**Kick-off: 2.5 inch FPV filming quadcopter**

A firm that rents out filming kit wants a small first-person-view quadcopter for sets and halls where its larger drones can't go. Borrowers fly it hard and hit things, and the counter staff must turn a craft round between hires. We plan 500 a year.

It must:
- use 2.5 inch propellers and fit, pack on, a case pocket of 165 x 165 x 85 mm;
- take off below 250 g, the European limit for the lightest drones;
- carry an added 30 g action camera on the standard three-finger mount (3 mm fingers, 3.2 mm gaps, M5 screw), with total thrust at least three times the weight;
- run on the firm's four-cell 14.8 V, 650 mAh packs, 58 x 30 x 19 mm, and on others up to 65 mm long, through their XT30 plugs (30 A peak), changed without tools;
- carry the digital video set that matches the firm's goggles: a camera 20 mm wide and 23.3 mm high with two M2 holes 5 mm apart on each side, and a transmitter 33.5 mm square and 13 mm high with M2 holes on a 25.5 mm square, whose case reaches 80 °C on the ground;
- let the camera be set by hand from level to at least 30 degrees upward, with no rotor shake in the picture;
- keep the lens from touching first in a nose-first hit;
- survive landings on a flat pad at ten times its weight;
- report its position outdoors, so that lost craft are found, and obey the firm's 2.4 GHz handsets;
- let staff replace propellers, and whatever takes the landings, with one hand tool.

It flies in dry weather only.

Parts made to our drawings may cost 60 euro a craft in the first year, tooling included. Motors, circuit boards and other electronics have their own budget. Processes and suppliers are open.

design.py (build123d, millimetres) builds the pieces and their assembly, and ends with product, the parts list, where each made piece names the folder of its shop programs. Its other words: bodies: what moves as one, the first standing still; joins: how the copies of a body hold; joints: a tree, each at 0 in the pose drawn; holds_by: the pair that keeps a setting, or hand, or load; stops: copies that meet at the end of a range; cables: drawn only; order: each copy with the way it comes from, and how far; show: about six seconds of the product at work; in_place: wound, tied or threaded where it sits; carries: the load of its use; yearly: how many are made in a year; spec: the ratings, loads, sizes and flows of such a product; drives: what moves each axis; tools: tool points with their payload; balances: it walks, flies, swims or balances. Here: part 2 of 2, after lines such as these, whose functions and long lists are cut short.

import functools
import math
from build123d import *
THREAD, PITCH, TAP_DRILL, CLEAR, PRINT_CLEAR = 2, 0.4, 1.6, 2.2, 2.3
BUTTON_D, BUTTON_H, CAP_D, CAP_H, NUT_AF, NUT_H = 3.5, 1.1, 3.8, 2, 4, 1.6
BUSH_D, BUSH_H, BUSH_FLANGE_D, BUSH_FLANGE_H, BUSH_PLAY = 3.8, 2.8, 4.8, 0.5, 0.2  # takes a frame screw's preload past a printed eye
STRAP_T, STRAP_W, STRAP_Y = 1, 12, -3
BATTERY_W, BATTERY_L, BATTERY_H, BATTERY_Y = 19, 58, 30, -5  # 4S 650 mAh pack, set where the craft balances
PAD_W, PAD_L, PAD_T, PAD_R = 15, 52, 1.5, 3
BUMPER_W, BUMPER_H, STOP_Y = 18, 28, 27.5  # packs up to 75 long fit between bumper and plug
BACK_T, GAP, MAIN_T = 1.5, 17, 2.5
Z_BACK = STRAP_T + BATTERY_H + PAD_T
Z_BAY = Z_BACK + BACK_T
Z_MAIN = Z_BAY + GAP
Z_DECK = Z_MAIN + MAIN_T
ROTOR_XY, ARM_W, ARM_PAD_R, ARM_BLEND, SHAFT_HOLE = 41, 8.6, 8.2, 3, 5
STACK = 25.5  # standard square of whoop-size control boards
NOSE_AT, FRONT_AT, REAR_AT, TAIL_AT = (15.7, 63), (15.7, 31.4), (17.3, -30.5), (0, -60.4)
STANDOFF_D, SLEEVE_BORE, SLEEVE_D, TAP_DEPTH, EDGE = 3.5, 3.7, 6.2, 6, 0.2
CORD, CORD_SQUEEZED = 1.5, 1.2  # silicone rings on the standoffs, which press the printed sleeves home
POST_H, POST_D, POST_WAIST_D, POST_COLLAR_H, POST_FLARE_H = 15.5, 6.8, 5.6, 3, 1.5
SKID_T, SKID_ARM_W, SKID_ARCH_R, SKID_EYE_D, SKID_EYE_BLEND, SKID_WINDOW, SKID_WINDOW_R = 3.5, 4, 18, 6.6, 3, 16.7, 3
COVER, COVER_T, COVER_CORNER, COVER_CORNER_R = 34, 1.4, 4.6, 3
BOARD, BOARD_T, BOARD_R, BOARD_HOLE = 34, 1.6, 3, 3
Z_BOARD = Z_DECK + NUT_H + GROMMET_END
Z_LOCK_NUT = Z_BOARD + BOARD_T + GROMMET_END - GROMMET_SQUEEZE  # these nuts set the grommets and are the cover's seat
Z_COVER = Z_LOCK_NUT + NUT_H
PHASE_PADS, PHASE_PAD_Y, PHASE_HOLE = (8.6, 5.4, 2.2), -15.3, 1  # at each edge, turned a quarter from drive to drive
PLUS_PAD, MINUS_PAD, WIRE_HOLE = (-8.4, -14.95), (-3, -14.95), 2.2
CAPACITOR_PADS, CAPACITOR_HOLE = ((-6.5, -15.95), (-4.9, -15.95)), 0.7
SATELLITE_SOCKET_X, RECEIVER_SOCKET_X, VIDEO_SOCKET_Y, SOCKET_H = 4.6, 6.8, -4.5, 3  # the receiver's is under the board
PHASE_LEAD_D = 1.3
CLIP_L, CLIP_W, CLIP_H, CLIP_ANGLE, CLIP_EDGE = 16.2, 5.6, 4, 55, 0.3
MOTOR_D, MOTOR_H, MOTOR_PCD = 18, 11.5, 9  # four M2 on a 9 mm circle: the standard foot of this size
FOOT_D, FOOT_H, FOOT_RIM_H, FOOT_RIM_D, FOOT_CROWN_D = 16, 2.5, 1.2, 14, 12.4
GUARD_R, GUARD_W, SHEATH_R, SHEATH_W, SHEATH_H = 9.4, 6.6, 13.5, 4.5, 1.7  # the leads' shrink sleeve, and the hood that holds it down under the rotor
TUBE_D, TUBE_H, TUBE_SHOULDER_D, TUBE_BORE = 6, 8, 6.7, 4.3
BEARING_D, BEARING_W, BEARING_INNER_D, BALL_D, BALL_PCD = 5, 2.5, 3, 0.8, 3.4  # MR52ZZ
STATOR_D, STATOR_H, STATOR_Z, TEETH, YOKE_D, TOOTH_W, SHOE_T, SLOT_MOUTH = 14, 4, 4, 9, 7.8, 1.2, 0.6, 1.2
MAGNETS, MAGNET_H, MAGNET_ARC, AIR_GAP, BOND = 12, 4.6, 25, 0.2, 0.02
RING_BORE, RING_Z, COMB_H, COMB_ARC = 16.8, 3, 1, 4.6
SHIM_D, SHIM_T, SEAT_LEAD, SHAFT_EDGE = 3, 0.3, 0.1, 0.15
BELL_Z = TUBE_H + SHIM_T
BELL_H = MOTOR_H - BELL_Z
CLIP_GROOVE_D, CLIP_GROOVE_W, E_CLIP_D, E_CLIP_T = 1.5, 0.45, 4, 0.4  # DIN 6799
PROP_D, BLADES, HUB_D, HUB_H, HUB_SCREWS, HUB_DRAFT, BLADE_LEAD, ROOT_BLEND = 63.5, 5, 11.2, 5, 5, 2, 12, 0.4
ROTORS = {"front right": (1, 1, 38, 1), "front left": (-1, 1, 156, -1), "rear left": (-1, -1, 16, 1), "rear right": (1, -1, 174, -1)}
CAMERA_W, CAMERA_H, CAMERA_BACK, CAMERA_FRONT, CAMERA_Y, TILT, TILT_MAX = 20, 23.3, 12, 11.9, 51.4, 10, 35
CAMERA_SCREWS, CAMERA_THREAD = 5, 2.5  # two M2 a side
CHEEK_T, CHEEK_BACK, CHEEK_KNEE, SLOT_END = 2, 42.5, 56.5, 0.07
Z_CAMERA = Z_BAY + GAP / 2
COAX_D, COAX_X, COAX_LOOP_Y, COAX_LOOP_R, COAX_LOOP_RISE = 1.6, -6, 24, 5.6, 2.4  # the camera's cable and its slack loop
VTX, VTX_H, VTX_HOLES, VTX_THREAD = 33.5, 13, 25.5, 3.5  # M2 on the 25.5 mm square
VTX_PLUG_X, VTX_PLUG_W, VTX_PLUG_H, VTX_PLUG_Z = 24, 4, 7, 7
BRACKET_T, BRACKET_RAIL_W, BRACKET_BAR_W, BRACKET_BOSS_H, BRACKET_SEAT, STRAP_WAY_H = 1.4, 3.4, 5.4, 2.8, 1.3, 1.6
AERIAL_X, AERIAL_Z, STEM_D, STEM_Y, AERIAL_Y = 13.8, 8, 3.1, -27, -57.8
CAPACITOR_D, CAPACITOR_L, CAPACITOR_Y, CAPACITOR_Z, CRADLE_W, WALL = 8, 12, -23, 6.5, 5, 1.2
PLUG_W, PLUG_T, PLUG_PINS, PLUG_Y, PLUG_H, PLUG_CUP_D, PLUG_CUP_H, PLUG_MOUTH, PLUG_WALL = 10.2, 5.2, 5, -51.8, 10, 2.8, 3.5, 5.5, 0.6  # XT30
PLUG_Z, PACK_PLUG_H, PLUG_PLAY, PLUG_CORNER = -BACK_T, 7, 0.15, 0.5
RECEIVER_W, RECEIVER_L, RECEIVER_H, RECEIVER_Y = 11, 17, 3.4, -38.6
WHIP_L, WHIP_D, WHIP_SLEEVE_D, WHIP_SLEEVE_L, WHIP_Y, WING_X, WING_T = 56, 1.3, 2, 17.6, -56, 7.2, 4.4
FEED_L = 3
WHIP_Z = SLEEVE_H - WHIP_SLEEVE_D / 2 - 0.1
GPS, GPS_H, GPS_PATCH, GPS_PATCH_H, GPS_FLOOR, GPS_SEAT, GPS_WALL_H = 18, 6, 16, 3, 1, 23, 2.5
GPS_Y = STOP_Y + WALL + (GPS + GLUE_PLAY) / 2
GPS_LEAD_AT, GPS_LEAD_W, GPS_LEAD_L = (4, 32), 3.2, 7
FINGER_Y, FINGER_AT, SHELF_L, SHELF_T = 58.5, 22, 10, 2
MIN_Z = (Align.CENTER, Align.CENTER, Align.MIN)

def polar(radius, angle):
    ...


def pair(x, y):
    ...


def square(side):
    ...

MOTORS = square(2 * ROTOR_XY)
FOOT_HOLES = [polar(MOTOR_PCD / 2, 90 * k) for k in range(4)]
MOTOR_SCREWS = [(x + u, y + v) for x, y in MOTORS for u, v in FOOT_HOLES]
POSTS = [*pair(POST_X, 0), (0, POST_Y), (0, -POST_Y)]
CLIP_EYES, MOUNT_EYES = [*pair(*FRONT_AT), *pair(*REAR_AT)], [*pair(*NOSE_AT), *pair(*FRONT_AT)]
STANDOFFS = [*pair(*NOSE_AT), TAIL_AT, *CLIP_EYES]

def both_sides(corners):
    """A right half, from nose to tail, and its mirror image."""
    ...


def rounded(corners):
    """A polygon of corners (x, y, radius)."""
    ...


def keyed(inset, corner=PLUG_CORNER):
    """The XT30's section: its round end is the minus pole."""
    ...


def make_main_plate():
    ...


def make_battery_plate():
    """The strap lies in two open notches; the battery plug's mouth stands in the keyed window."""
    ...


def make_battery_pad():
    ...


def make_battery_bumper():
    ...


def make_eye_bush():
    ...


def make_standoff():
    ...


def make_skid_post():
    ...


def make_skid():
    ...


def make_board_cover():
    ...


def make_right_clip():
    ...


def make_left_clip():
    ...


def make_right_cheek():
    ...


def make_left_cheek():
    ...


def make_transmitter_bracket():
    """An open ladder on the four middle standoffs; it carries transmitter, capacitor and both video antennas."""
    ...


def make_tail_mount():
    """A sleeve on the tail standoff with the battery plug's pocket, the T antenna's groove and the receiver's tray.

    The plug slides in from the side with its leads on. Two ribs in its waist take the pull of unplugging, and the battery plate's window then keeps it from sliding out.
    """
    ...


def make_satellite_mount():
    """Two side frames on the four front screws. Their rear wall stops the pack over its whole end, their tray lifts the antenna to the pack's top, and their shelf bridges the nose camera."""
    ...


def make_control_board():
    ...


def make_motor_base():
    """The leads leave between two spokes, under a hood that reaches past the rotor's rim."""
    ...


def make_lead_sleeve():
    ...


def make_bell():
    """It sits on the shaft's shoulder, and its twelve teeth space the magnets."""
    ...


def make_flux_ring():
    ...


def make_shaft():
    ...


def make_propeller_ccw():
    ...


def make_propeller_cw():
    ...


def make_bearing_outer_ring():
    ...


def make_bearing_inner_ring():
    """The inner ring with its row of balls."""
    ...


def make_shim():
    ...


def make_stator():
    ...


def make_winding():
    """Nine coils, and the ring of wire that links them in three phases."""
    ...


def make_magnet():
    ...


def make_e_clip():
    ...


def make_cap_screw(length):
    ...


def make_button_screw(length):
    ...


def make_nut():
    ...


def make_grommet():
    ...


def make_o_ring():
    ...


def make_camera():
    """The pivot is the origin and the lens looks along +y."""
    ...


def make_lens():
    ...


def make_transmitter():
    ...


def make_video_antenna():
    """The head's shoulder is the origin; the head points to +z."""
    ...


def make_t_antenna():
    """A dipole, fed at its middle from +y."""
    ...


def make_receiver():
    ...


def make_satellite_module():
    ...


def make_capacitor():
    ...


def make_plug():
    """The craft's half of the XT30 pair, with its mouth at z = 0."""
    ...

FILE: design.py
def make_pack_plug():
    with BuildPart() as plug:
        extrude(keyed(0), amount=-PACK_PLUG_H)
        extrude(keyed(PLUG_WALL), amount=PLUG_MOUTH)
        with Locations(*pair(PLUG_PINS / 2, 0)):
            Cylinder(1, PLUG_MOUTH, align=MIN_Z, mode=Mode.SUBTRACT)
    return plug.part


def make_battery():
    with BuildPart() as pack:
        Box(BATTERY_W, BATTERY_L, BATTERY_H, align=MIN_Z)
        fillet(pack.edges(), 2)
    return pack.part


def make_strap():
    low, high = STRAP_T, Z_BAY
    inside = rounded(both_sides([(BATTERY_W / 2, high, 0.2), (BATTERY_W / 2, low, 2)]))
    outside = rounded(both_sides([(BATTERY_W / 2 + STRAP_T, high + STRAP_T, 1.2), (BATTERY_W / 2 + STRAP_T, 0, 3)]))
    with BuildPart() as strap:
        with BuildSketch(Plane.XZ):
            add(outside)
            add(inside, mode=Mode.SUBTRACT)
        extrude(amount=STRAP_W / 2, both=True)
    return strap.part


# ---------------------------------------------------------------- assembly

def at(places, z, flip=False):
    return [Pos(x, y, z) * Rot(180 * flip, 0, 0) for x, y in places]


FEET = at(MOTORS, Z_DECK)
BASES = [foot * Rot(0, 0, 90 * quarter) for quarter, foot in enumerate(FEET)]
SPINS = [foot * Rot(0, 0, angle) for foot, (_, _, angle, _) in zip(FEET, ROTORS.values())]
CAMERA = Pos(0, CAMERA_Y, Z_CAMERA) * Rot(-TILT, 0, 0)
BEARING_LEVELS = (0, TUBE_H - BEARING_W)

if __name__ == "__main__":
    button = {length: make_button_screw(length) for length in (4, 5, 6, 8, 10, 16)}
    cap = {length: make_cap_screw(length) for length in (6, 8)}
    base, bell, ring, shaft, stator, winding, magnet = make_motor_base(), make_bell(), make_flux_ring(), make_shaft(), make_stator(), make_winding(), make_magnet()
    outer_ring, inner_ring = make_bearing_outer_ring(), make_bearing_inner_ring()
    shim, e_clip, nut, grommet = make_shim(), make_e_clip(), make_nut(), make_grommet()
    ccw, cw, standoff, post, aerial = make_propeller_ccw(), make_propeller_cw(), make_standoff(), make_skid_post(), make_video_antenna()
    right_clip, left_clip, bush, o_ring, sleeve = make_right_clip(), make_left_clip(), make_eye_bush(), make_o_ring(), make_lead_sleeve()
    assembly = Compound(children=[
        Pos(0, 0, Z_MAIN) * make_main_plate(),  # Main plate-1
        Pos(0, 0, Z_BACK) * make_battery_plate(),  # Battery plate-1
        *[place * standoff for place in at(STANDOFFS, Z_BAY)],  # Standoff
        *[place * cap[6] for place in at(STANDOFFS[:3], Z_DECK)],  # Frame screw
        *[place * button[10] for place in at(CLIP_EYES, Z_DECK + BUSH_H)],  # Clip screw
        *[place * button[6] for place in at([TAIL_AT, *pair(*REAR_AT)], Z_BACK, True) + at(POSTS, Z_MAIN, True)],  # Plate screw
        *[place * button[8] for place in at(MOUNT_EYES, Z_BACK - BUSH_H, True)],  # Mount screw
        *[place * bush for place in at(CLIP_EYES, Z_DECK) + at(MOUNT_EYES, Z_BACK, True)],  # Eye bush
        *[place * o_ring for place in at(STANDOFFS, Z_MAIN - CORD_SQUEEZED / 2) + at(pair(*NOSE_AT), Z_BAY + CORD_SQUEEZED / 2)],  # Damping ring
        Pos(*FRONT_AT, Z_DECK) * Rot(0, 0, -CLIP_ANGLE) * right_clip,  # Right clip-1
        Pos(-REAR_AT[0], REAR_AT[1], Z_DECK) * Rot(0, 0, 180 - CLIP_ANGLE) * right_clip,  # Right clip-2
        Pos(-FRONT_AT[0], FRONT_AT[1], Z_DECK) * Rot(0, 0, 180 + CLIP_ANGLE) * left_clip,  # Left clip-1
        Pos(*REAR_AT, Z_DECK) * Rot(0, 0, CLIP_ANGLE) * left_clip,  # Left clip-2
        *[place * post for place in at(POSTS, Z_DECK)],  # Skid post
        Pos(0, 0, Z_DECK + POST_H) * make_skid(),  # Skid-1
        *[place * cap[8] for place in at(POSTS, Z_DECK + POST_H + SKID_T)],  # Skid screw
        *[place * button[16] for place in at(square(STACK), Z_MAIN, True)],  # Stack screw
        *[place * nut for place in at(square(STACK), Z_DECK) + at(square(STACK), Z_LOCK_NUT) + at(square(STACK), Z_COVER + COVER_T)],  # Nut
        *[place * grommet for place in at(square(STACK), Z_DECK + NUT_H)],  # Grommet
        Pos(0, 0, Z_BOARD) * make_control_board(),  # Control board-1
        Pos(0, 0, Z_COVER) * make_board_cover(),  # Board cover-1
        *[place * base for place in BASES],  # Motor base
        *[place * sleeve for place in BASES],  # Lead sleeve
        *[place * button[5] for place in at(MOTOR_SCREWS, Z_MAIN, True)],  # Motor screw
        *[foot * Pos(0, 0, STATOR_Z) * stator for foot in FEET],  # Stator
        *[foot * Pos(0, 0, STATOR_Z) * winding for foot in FEET],  # Winding
        *[foot * Pos(0, 0, z) * outer_ring for foot in FEET for z in BEARING_LEVELS],  # Bearing outer ring
        *[spin * Pos(0, 0, z) * inner_ring for spin in SPINS for z in BEARING_LEVELS],  # Bearing inner ring
        *[spin * shaft for spin in SPINS],  # Shaft
        *[spin * Pos(0, 0, z) * shim for spin in SPINS for z in (-SHIM_T, TUBE_H)],  # Shim
        *[spin * Pos(0, 0, -SHIM_T - E_CLIP_T) * e_clip for spin in SPINS],  # Shaft clip
        *[spin * Pos(0, 0, BELL_Z) * bell for spin in SPINS],  # Bell
        *[spin * Pos(0, 0, RING_Z) * ring for spin in SPINS],  # Flux ring
        *[spin * Rot(0, 0, 360 * k / MAGNETS) * Pos(0, 0, BELL_Z - MAGNET_H) * magnet for spin in SPINS for k in range(MAGNETS)],  # Magnet
        *[spin * Pos(0, 0, MOTOR_H) * ccw for spin in SPINS[0::2]],  # Propeller CCW
        *[spin * Pos(0, 0, MOTOR_H) * cw for spin in SPINS[1::2]],  # Propeller CW
        *[spin * place * cap[8] for spin in SPINS for place in at(pair(HUB_SCREWS / 2, 0), MOTOR_H + HUB_H)],  # Propeller screw
        Pos(0, 0, Z_BAY) * make_right_cheek(),  # Right cheek-1
        Pos(0, 0, Z_BAY) * make_left_cheek(),  # Left cheek-1
        CAMERA * make_camera(),  # Camera-1
        CAMERA * make_lens(),  # Camera lens-1
        *[CAMERA * Pos(side * (CAMERA_W / 2 + CHEEK_T), y, 0) * Rot(0, side * 90, 0) * button[4] for side in (1, -1) for y in (0, -CAMERA_SCREWS)],  # Camera screw
        Pos(0, 0, Z_BAY) * make_transmitter_bracket(),  # Transmitter bracket-1
        Pos(0, 0, Z_BAY + BRACKET_BOSS_H) * make_transmitter(),  # Video transmitter-1
        *[place * button[4] for place in at(square(VTX_HOLES), Z_BAY + BRACKET_SEAT, True)],  # Transmitter screw
        *[place * Rot(90, 0, 0) * aerial for place in at(pair(AERIAL_X, AERIAL_Y), Z_BAY + AERIAL_Z)],  # Video antenna
        Pos(0, CAPACITOR_Y, Z_BAY + CAPACITOR_Z) * make_capacitor(),  # Capacitor-1
        Pos(0, 0, Z_BAY) * make_tail_mount(),  # Tail mount-1
        Pos(0, PLUG_Y, Z_BAY + PLUG_Z) * make_plug(),  # Battery plug-1
        Pos(0, RECEIVER_Y, Z_BAY + WALL) * make_receiver(),  # Receiver-1
        Pos(0, WHIP_Y, Z_BAY + WHIP_Z) * make_t_antenna(),  # T antenna-1
        Pos(0, 0, Z_BACK) * make_satellite_mount(),  # Satellite mount-1
        Pos(0, GPS_Y, Z_BACK - GPS_SEAT) * make_satellite_module(),  # Satellite module-1
        Pos(0, BATTERY_Y, Z_BACK - PAD_T) * make_battery_pad(),  # Battery pad-1
        Pos(0, STOP_Y, STRAP_T + BATTERY_H / 2) * Rot(90, 0, 0) * make_battery_bumper(),  # Battery bumper-1
        Pos(0, BATTERY_Y, STRAP_T) * make_battery(),  # Battery-1
        Pos(0, PLUG_Y, Z_BAY + PLUG_Z) * make_pack_plug(),  # Pack plug-1
        Pos(0, STRAP_Y, 0) * make_strap(),  # Strap-1
    ])


# ---------------------------------------------------------------- product

def copies(name, count, first=1):
    return [f"{name}-{k}" for k in range(first, first + count)]


def thread(start, end, male=False):
    return {"male": male, "d": THREAD, "pitch": PITCH, "from": list(start), "to": list(end)}


def made(name, material, finish, **more):
    return {name: {"folder": name.lower().replace(" ", "_"), "material": material, "finish": finish, **more}}


def bought(name, what, material, finish, grams, **more):
    return {name: {"bought": what, "material": material, "finish": finish, "grams": grams, **more}}


def button_screw(name, length, lock="thread lock"):
    return bought(name, f"button head socket screw M2x{length}, stainless, with {lock}", "stainless steel 304", "stainless steel", round(0.05 + 0.02 * length, 2), threads=[thread((0, 0, 0), (0, 0, -length), True)])


def cap_screw(name, length):
    return bought(name, f"socket cap screw M2x{length}, stainless, with {PATCH}", "stainless steel 304", "stainless steel", round(0.16 + 0.02 * length, 2), threads=[thread((0, 0, 0), (0, 0, -length), True)])


def motor_part(name, material, finish, grams, **more):
    return bought(name, "brushless outrunner motor 1404, 4150 rpm/V, 14.8 V 11 A, balanced, with sleeved leads", material, finish, grams, **more)


def stock_propeller(hand):
    return bought(f"Propeller {hand}", f"propeller 2.5 inch, five blades, {hand}, two-screw hub, balanced", "PC", "#351866 plastic", 1.7)


def tapped_ends(height):
    return [thread((0, 0, 0), (0, 0, TAP_DEPTH)), thread((0, 0, height), (0, 0, height - TAP_DEPTH))]


def put(what, way=(0, 0, 1), travel=25, **more):
    return {"put": [what] if isinstance(what, str) else what, "from": list(way), "travel": travel, **more}


def lead(d, colour, points, first=None, last=None):
    """A cable through points of the frame; each point's direction is the mean of its two chords."""
    chords = [(Vector(b) - Vector(a)).normalized() for a, b in zip(points, points[1:])]
    ways = [Vector(first or chords[0]), *(a + b for a, b in zip(chords, chords[1:])), Vector(last or chords[-1])]
    return {"d": d, "finish": f"{colour} rubber", "through": [["frame", [round(v, 2) for v in point], [round(v, 3) for v in way.normalized()]] for point, way in zip(points, ways)]}


def phase_lead(quarter, k):
    """One of a motor's three leads: out of the winding, through sleeve and hood, along the arm, under the clip and over the board's edge to its hole."""
    across, flat, over = 1 - k, PHASE_LEAD_D / 2, Z_PADS - Z_DECK + PHASE_LEAD_D / 2 + 0.1
    on_arm = [(ROTOR_XY + (gap * across - r) / math.sqrt(2), -ROTOR_XY + (gap * across + r) / math.sqrt(2), z)
              for r, gap, z in ((4.4, 0.9, 2.8), (7, PHASE_LEAD_D, SHEATH_H / 2), (9.4, PHASE_LEAD_D, SHEATH_H / 2), (SHEATH_R, PHASE_LEAD_D, SHEATH_H / 2), (20, 1.4, flat), (26, PHASE_LEAD_D, flat), (30.5, PHASE_LEAD_D, flat))]
    pad, slack = PHASE_PADS[k], (0, 0, 2.4, -0.3)[quarter]
    curl = [(15.5, -18 - 1.4 * k - slack / 4, 2.2), (pad + 3, -19.8 - 1.2 * k - slack, over - 1.6), (pad, -BOARD / 2 - 0.6, over), (pad, PHASE_PAD_Y, over)]
    return lead(PHASE_LEAD_D, "black", [tuple(Vector(x, y, Z_DECK + z).rotate(Axis.Z, 90 * quarter)) for x, y, z in on_arm + curl])


def camera_lead():
    """The coaxial cable from transmitter to camera; one loose turn in the bay between them gives way as the camera tilts."""
    turn = [(COAX_X + COAX_LOOP_R - x, COAX_LOOP_Y + y, Z_CAMERA + COAX_LOOP_RISE * angle / 360) for angle in range(0, 361, 30) for x, y in [polar(COAX_LOOP_R, angle)]]
    ahead = [0, 1, 0]
    cable = lead(COAX_D, "black", turn, ahead, ahead)
    cable["through"] = [["frame", [COAX_X, VTX / 2, Z_CAMERA], ahead], *cable["through"], ["camera", list((CAMERA * Pos(0, -CAMERA_BACK, 0)).position), [0, *polar(1, -TILT)]]]
    return cable


UP, DOWN = (0, 0, 1), (0, 0, -1)
PROPELLERS = ["Propeller CCW-1", "Propeller CW-1", "Propeller CCW-2", "Propeller CW-2"]
CLIPS = ["Right clip-1", "Right clip-2", "Left clip-1", "Left clip-2"]
Z_PADS, Z_SOCKET, Z_CUPS, Z_PACK_PLUG = Z_BOARD + BOARD_T, Z_BOARD + BOARD_T + SOCKET_H / 2, Z_BAY + PLUG_Z + PLUG_H + PLUG_CUP_H, Z_BAY + PLUG_Z - PACK_PLUG_H
Z_LOW_SOCKET = Z_BOARD - SOCKET_H / 2
BATTERY_END = BATTERY_Y - BATTERY_L / 2
CARBON = "phenolic laminate", "#3a3835 plastic"
PRINTED = "PETG", "#1d1d1f plastic"
SINTERED = "PA12", "#1d1d1f plastic"
ANODISED = "aluminium 7075-T6", "#1b1b1d anodised"
PATCH = "polyamide locking patch"
CAMERA_UNIT = "FPV camera 1/1.3 inch, 155 degrees, with lens hood"


def fixed_parts(n):
    return [f"Motor base-{n}", f"Stator-{n}", f"Winding-{n}", f"Lead sleeve-{n}", *copies("Bearing outer ring", 2, 2 * n - 1)]


def rotor_parts(n):
    return [f"Shaft-{n}", f"Bell-{n}", f"Flux ring-{n}", f"Shaft clip-{n}", *copies("Magnet", MAGNETS, MAGNETS * (n - 1) + 1), *copies("Shim", 2, 2 * n - 1), *copies("Bearing inner ring", 2, 2 * n - 1)]


product = {
    "name": "2.5 inch FPV filming quadcopter",
    "yearly": 500,
    "pieces": {
        **made("Main plate", *CARBON), **made("Battery plate", *CARBON), **made("Battery pad", "rubber", "black rubber"), **made("Battery bumper", "rubber", "black rubber"),
        **made("Standoff", *ANODISED, threads=tapped_ends(GAP)), **made("Skid post", *ANODISED, threads=tapped_ends(POST_H)), **made("Eye bush", *ANODISED),
        **made("Skid", *PRINTED), **made("Board cover", *PRINTED), **made("Right clip", *PRINTED), **made("Left clip", *PRINTED),
        **made("Right cheek", *PRINTED), **made("Left cheek", *PRINTED), **made("Transmitter bracket", *SINTERED), **made("Tail mount", *PRINTED), **made("Satellite mount", *SINTERED),
        **made("Control board", "FR4", "green"),
        **motor_part("Motor base", *ANODISED, 0.85, threads=[thread((x, y, 0), (x, y, FOOT_H)) for x, y in FOOT_HOLES]),
        **motor_part("Bell", *ANODISED, 1, threads=[thread((x, y, BELL_H), (x, y, 0)) for x, y in pair(HUB_SCREWS / 2, 0)]),
        **motor_part("Flux ring", "free-cutting steel 11SMnPb30", "blackened steel", 1.6), **motor_part("Shaft", "stainless steel 420", "stainless steel", 0.32),
        **motor_part("Stator", "electrical steel M270-35A", "#4c5a50 paint", 2.3), **motor_part("Winding", "copper", "#8e2a22 paint", 1.3), **motor_part("Magnet", "neodymium", "nickel", 0.14),
        **motor_part("Bearing outer ring", "bearing steel 100Cr6", "steel", 0.13), **motor_part("Bearing inner ring", "bearing steel 100Cr6", "steel", 0.06),
        **motor_part("Shim", "brass C260", "brass", 0.01), **motor_part("Shaft clip", "spring steel", "blackened steel", 0.03), **motor_part("Lead sleeve", "PVC", "black plastic", 0.02),
        **stock_propeller("CCW"), **stock_propeller("CW"),
        **cap_screw("Frame screw", 6), **cap_screw("Skid screw", 8), **cap_screw("Propeller screw", 8), "Nut": {"bought": "ISO4032 M2", "finish": "stainless steel"},
        **button_screw("Transmitter screw", 4), **button_screw("Motor screw", 5), **button_screw("Plate screw", 6), **button_screw("Mount screw", 8), **button_screw("Clip screw", 10),
        # these pass through PETG and go in dry; the stack screw's patch runs under all three of its nuts
        **button_screw("Camera screw", 4, PATCH), **button_screw("Stack screw", 16, f"full-length {PATCH}"),
        **bought("Grommet", "M2 damping grommet 4.5 x 6.6", "silicone", "black rubber", 0.08),
        "Damping ring": {"bought": f"ORING {STANDOFF_D}x{CORD}", "material": "silicone", "finish": "black rubber"},
        **bought("Camera", CAMERA_UNIT, "aluminium 6061-T6", "#202022 paint", 15.4,
                 threads=[thread((side * CAMERA_W / 2, y, 0), (side * (CAMERA_W / 2 - CAMERA_THREAD), y, 0)) for side in (1, -1) for y in (0, -CAMERA_SCREWS)]),
        **bought("Camera lens", CAMERA_UNIT, "glass", "#0e1420 plastic", 1),
        **bought("Video transmitter", "digital video transmitter 5.8 GHz, 7.4 to 26.4 V 9 W", "aluminium 6061-T6", "dark grey paint", 15.6, threads=[thread((x, y, 0), (x, y, VTX_THREAD)) for x, y in square(VTX_HOLES)]),
        **bought("Video antenna", "5.8 GHz video antenna with coaxial lead", "ABS", "#262628 plastic", 2.1),
        **bought("Receiver", "2.4 GHz radio receiver 5 V 0.1 A", "FR4", "#1b2a20 plastic", 0.8), **bought("T antenna", "2.4 GHz T antenna with coaxial lead", "PVC", "black plastic", 0.6),
        **bought("Satellite module", "satellite receiver 18 x 18 with patch antenna, 5 V 0.05 A", "ceramic", "#b89a78 plastic", 4.8),
        **bought("Capacitor", "electrolytic capacitor 330 uF 25 V, 8 x 12", "aluminium 1050-H14", "#55585c plastic", 1),
        **bought("Battery plug", "XT30 plug, male, 30 A peak", "PA6", "black plastic", 1), **bought("Pack plug", "XT30 plug, female, 30 A peak", "PA6", "#e8b020 plastic", 1),
        **bought("Battery", "lithium polymer battery 4S 14.8 V 650 mAh 75C", "PVC", "#2b2d31 plastic", 67),
        **bought("Strap", "hook-and-loop battery strap, 12 mm webbing", "fabric", "black fabric", 1.5),
    },
    "bodies": {"frame": ["Main plate-1"], **{f"{name} rotor": [*rotor_parts(n), PROPELLERS[n - 1], *copies("Propeller screw", 2, 2 * n - 1)] for n, name in enumerate(ROTORS, 1)},
               "camera": ["Camera-1", "Camera lens-1", *copies("Camera screw", 4)]},
    "joins": [["Camera lens-1", "Camera-1", "glue"],
              *([held, "Transmitter bracket-1", "glue"] for held in [*copies("Video antenna", 2), "Capacitor-1"]), ["T antenna-1", "Tail mount-1", "glue"],
              # double-sided tape
              ["Receiver-1", "Tail mount-1", "glue"], ["Satellite module-1", "Satellite mount-1", "glue"], ["Battery pad-1", "Battery plate-1", "glue"], ["Battery bumper-1", "Satellite mount-1", "glue"],
              # sprung contacts hold the plugs together, and a hand parts them
              ["Pack plug-1", "Battery plug-1", "press"],
              # the strap is drawn tight through a buckle and closed by its hooks
              ["Strap-1", "Battery-1", "tie"], ["Strap-1", "Battery plate-1", "tie"]],
    "joints": [*({"name": name, "type": "hinge", "on": "frame", "moves": f"{name} rotor", "at": [x * ROTOR_XY, y * ROTOR_XY, Z_DECK + TUBE_H / 2], "axis": [0, 0, sense]} for name, (x, y, _, sense) in ROTORS.items()),
               {"name": "camera tilt", "type": "hinge", "on": "frame", "moves": "camera", "at": [0, CAMERA_Y, Z_CAMERA], "axis": [-1, 0, 0], "range": [-TILT, TILT_MAX - TILT],
                "holds_by": ["Camera screw-2", "Right cheek-1"]}],
    "stops": [{"joint": "camera tilt", "at": end, "between": ["Camera screw-2", "Right cheek-1"]} for end in (-TILT, TILT_MAX - TILT)],
    # 2.3 mN m an ampere: 5 A steady, 11 A peak while a rotor speeds up. Full throttle is 10.5 V on the winding: with this propeller 32,000 rpm, 7.7 A and 2.1 N
    "drives": [{"joint": name, "by": [f"Stator-{n}", f"Flux ring-{n}"], "rated": 0.012, "peak": 0.025, "speed": 192000} for n, name in enumerate(ROTORS, 1)],
    # a stripped action camera on the three-finger mount; its mass is an estimate
    "tools": [{"on": "Satellite mount-1", "at": [0, FINGER_Y, Z_BACK - FINGER_AT], "payload_kg": 0.03}],
    "balances": True,
    # Rail 14.8 V, 30 A peak: pack, XT30 pair, orange and black 18 AWG leads, shunt, 18 V suppressor; the capacitor lies across the input.
    #   It feeds four three-phase bridges (17 A transistors; three 24 AWG leads to each winding) and, through a 2 A fuse, the video transmitter (0.6 A, six-way lead with its data).
    #   The motor output limit holds each winding to 10.5 V by its duty, so full throttle on all four takes 4 x 10.5 V x 7.7 A + 11 W = 334 W:
    #   23 A from a full pack of 0.09 ohm, 27 A at 14.8 V. The 11 A peak flows at part duty; the shunt lets the processor hold the pack to 30 A then too.
    # Rail 10 V, 0.1 A: a linear regulator on the board; it feeds the four gate drivers.
    # Rail 5 V, 1 A: the board's step-down converter or USB, each through its diode; it feeds satellite module and receiver (a four-way lead each). A suppressor array guards the USB socket.
    # Rail 3.3 V, 0.3 A: the board's linear regulator; it feeds processor, drive controllers, inertial sensor and barometer.
    # The camera is fed by the transmitter through its coaxial cable. The drives brake electrically and sense position on the idle phase.
    # There is no switch or stop button: the radio disarms the drives, and the XT30 pair isolates the craft.
    # As is usual on such craft, the pack has no cut-out and the drives no fuse: the processor watches voltage and current, and the pack is charged off the craft.
    "cables": [
        *(phase_lead(quarter, k) for quarter in range(4) for k in range(3)),
        lead(2.6, "#ff4d12", [(*PLUS_PAD, Z_PADS + 1.3), (-8.5, -24, Z_PADS + 1.3), (-8, -33, Z_PADS + 1.2), (-3.9, -41.2, Z_PADS + 1), (0.9, -47.6, Z_DECK + 4.6), (2.4, -51.4, Z_DECK), (PLUG_PINS / 2, PLUG_Y, Z_CUPS)], (0, -1, 0), DOWN),
        lead(2.6, "black", [(*MINUS_PAD, Z_PADS + 1.3), (-3.2, -20, Z_PADS + 1), (-5.6, -31, Z_DECK + 3), (-4.8, -40, Z_DECK + 3), (-3.2, -47.5, Z_DECK + 2.2), (-2.5, -51.4, Z_DECK - 0.8), (-PLUG_PINS / 2, PLUG_Y, Z_CUPS)], (0, -1, 0), DOWN),
        # shrink sleeves over the solder cups, up through the plate
        *(lead(3.1, colour, [(x, PLUG_Y, Z_CUPS), (x, PLUG_Y + 0.1, Z_MAIN), (x, PLUG_Y + 0.9, Z_DECK + rise)], UP) for colour, x, rise in (("#ff6a45", PLUG_PINS / 2, 1.6), ("black", -PLUG_PINS / 2, 0.2))),
        *(lead(2.6, colour, [(x, PLUG_Y, Z_PACK_PLUG), (x, PLUG_Y, Z_PACK_PLUG - 4), (x, BATTERY_END, Z_PACK_PLUG - 14)], DOWN, (0, 1, 0)) for colour, x in (("red", PLUG_PINS / 2), ("black", -PLUG_PINS / 2))),
        *(lead(0.8, colour, [(-CAPACITOR_L / 2, CAPACITOR_Y + side * 1.75, Z_BAY + CAPACITOR_Z), (-9.5, CAPACITOR_Y + side * 1.6, Z_BAY + 11), (x, CAPACITOR_Y + side, Z_DECK - 1), (x, -19.5, Z_PADS - 0.4), (x, y, Z_PADS + 0.5)],
               (-1, 0, 0), (0, 1, 0)) for colour, side, (x, y) in zip(("red", "black"), (1, -1), CAPACITOR_PADS)),
        lead(2, "black", [(VTX_PLUG_X - 2, VIDEO_SOCKET_Y, Z_BAY + BRACKET_BOSS_H + VTX_PLUG_Z + VTX_PLUG_H / 2), (VTX_PLUG_X - 2, VIDEO_SOCKET_Y, Z_DECK + 1.5), (BOARD / 2, VIDEO_SOCKET_Y, Z_SOCKET)], UP, (-1, 0, 0)),
        *(lead(1.1, "black", [(side * AERIAL_X, STEM_Y, Z_BAY + AERIAL_Z), (side * 11, -VTX / 2, Z_BAY + AERIAL_Z)], (0, 1, 0), (0, 1, 0)) for side in (1, -1)),
        lead(1.1, "black", [(0, WHIP_Y + FEED_L, Z_BAY + WHIP_Z), (0, -47, Z_BAY + WHIP_Z), (1.8, -42.6, Z_BAY + 10.5), (3, RECEIVER_Y - 5, Z_BAY + WALL + RECEIVER_H)], (0, 1, 0), DOWN),
        *(lead(0.8, colour, [(GPS_LEAD_AT[0] + 0.9 * k, GPS_LEAD_AT[1], Z_BACK - GPS_SEAT), (GPS_LEAD_AT[0] + 0.9 * k, GPS_LEAD_AT[1], Z_BAY + 1), (8.5 + 0.8 * k, 26.5, Z_BAY + 9), (14 + 0.7 * k, 23.6 - 0.5 * k, Z_MAIN - 2),
                             (14.6 + 0.7 * k, 23.6 - 0.5 * k, Z_DECK + 2), (11 + 0.6 * k, 22 - 0.6 * k, Z_SOCKET - 0.5), (SATELLITE_SOCKET_X + k, BOARD / 2, Z_SOCKET)], UP, (-0.4, -1, 0))
          for colour, k in (("black", -1.5), ("red", -0.5), ("yellow", 0.5), ("white", 1.5))),
        *(lead(0.8, colour, [(-3 + 0.9 * k, RECEIVER_Y + 6, Z_BAY + WALL + 2), (-7 + 0.5 * k, -30.5, Z_BAY + 9 + 0.7 * k), (-14, -22, Z_BAY + 13 + 0.9 * k), (-18.6, -11, Z_BAY + 14.6 + 0.9 * k), (-18.6, 12, Z_BAY + 14.6 + 0.9 * k),
                             (-16.2 + 0.8 * k, 20.2 + 0.5 * k, Z_MAIN), (-15 + 0.8 * k, 20.2 + 0.6 * k, Z_DECK + 2), (-10.5, 17.6 + 0.9 * k, Z_DECK + 1.6), (1.5, 20 + 0.9 * k, Z_DECK + 1.4),
                             (RECEIVER_SOCKET_X + k, BOARD / 2, Z_LOW_SOCKET)], None, (0.4, -1, 0))
          for colour, k in (("green", -1.5), ("white", -0.5), ("red", 0.5), ("black", 1.5))),
        camera_lead(),
    ],
    "order": [
        {"group": "board", "steps": [put("Control board-1"), put(copies("Grommet", 4))]},
        {"group": "tail", "steps": [put("Tail mount-1"), put("Battery plug-1", (1, 0, 0)), put("Receiver-1"), put("T antenna-1")]},
        {"group": "video", "steps": [put("Transmitter bracket-1"), put("Video transmitter-1"), put(copies("Transmitter screw", 4), DOWN), put("Capacitor-1", (1, 0, 0), 40), put(copies("Video antenna", 2), (0, -1, 0), 40)]},
        {"group": "nose", "steps": [put(["Camera-1", "Camera lens-1"]), put("Right cheek-1", (1, 0, 0)), put(copies("Camera screw", 2), (1, 0, 0)), put("Left cheek-1", (-1, 0, 0)), put(copies("Camera screw", 2, 3), (-1, 0, 0))]},
        {"group": "satellite", "steps": [put("Satellite mount-1"), put("Satellite module-1", DOWN), put("Battery bumper-1", (0, -1, 0))]},
        put("Main plate-1"), put(copies("Skid post", 4)), put(copies("Plate screw", 4, 4), DOWN),
        *(put(fixed_parts(n) + rotor_parts(n)) for n in range(1, 5)), put(copies("Motor screw", 16), DOWN),
        put(copies("Stack screw", 4), DOWN), put(copies("Nut", 4)), put("@board"), put(copies("Nut", 4, 5)),
        put(CLIPS), put(copies("Eye bush", 4)), put(copies("Standoff", 7), DOWN), put(copies("Frame screw", 3)), put(copies("Clip screw", 4)),
        put(copies("Damping ring", 7), DOWN), put("@tail", DOWN, 40), put("@video", DOWN, 40), put("@nose", DOWN, 40), put(copies("Damping ring", 2, 8), DOWN),
        put("Battery plate-1", DOWN), put(copies("Plate screw", 3), DOWN), put("@satellite", DOWN, 40), put(copies("Eye bush", 4, 5), DOWN, 40), put(copies("Mount screw", 4), DOWN, 40), put("Battery pad-1", DOWN),
        # motor, battery and capacitor leads are soldered here, from above, while cover and skid are still off
        put("Board cover-1"), put(copies("Nut", 4, 9)), put("Skid-1"), put(copies("Skid screw", 4)),
        put(PROPELLERS), put(copies("Propeller screw", 8)),
        put("Battery-1", DOWN, 40), {"put": ["Strap-1"], "in_place": "threaded"}, put("Pack plug-1", DOWN),
    ],
    "show": [{"move": {"camera tilt": -TILT}, "seconds": 0.5}, {"move": {"camera tilt": TILT_MAX - TILT}, "seconds": 1},
             *({"move": dict(zip(ROTORS, turns)), "seconds": 1.2, "steady": True} for turns in ((360, 360, 360, 360), (1260, 1260, 1260, 1260), (1980, 1980, 2340, 2340), (3060, 2700, 3420, 3060)))],
    # a landing at ten times its weight, which lasts only a moment
    "carries": [{"on": ["Skid-1"], "newtons": 25}],
    "spec": {"grams": 218, "volts": 14.8,
             # each rotor's full thrust
             "loads": [{"on": base, "newtons": 2.2, "way": list(DOWN)} for base in copies("Motor base", 4)]},
}
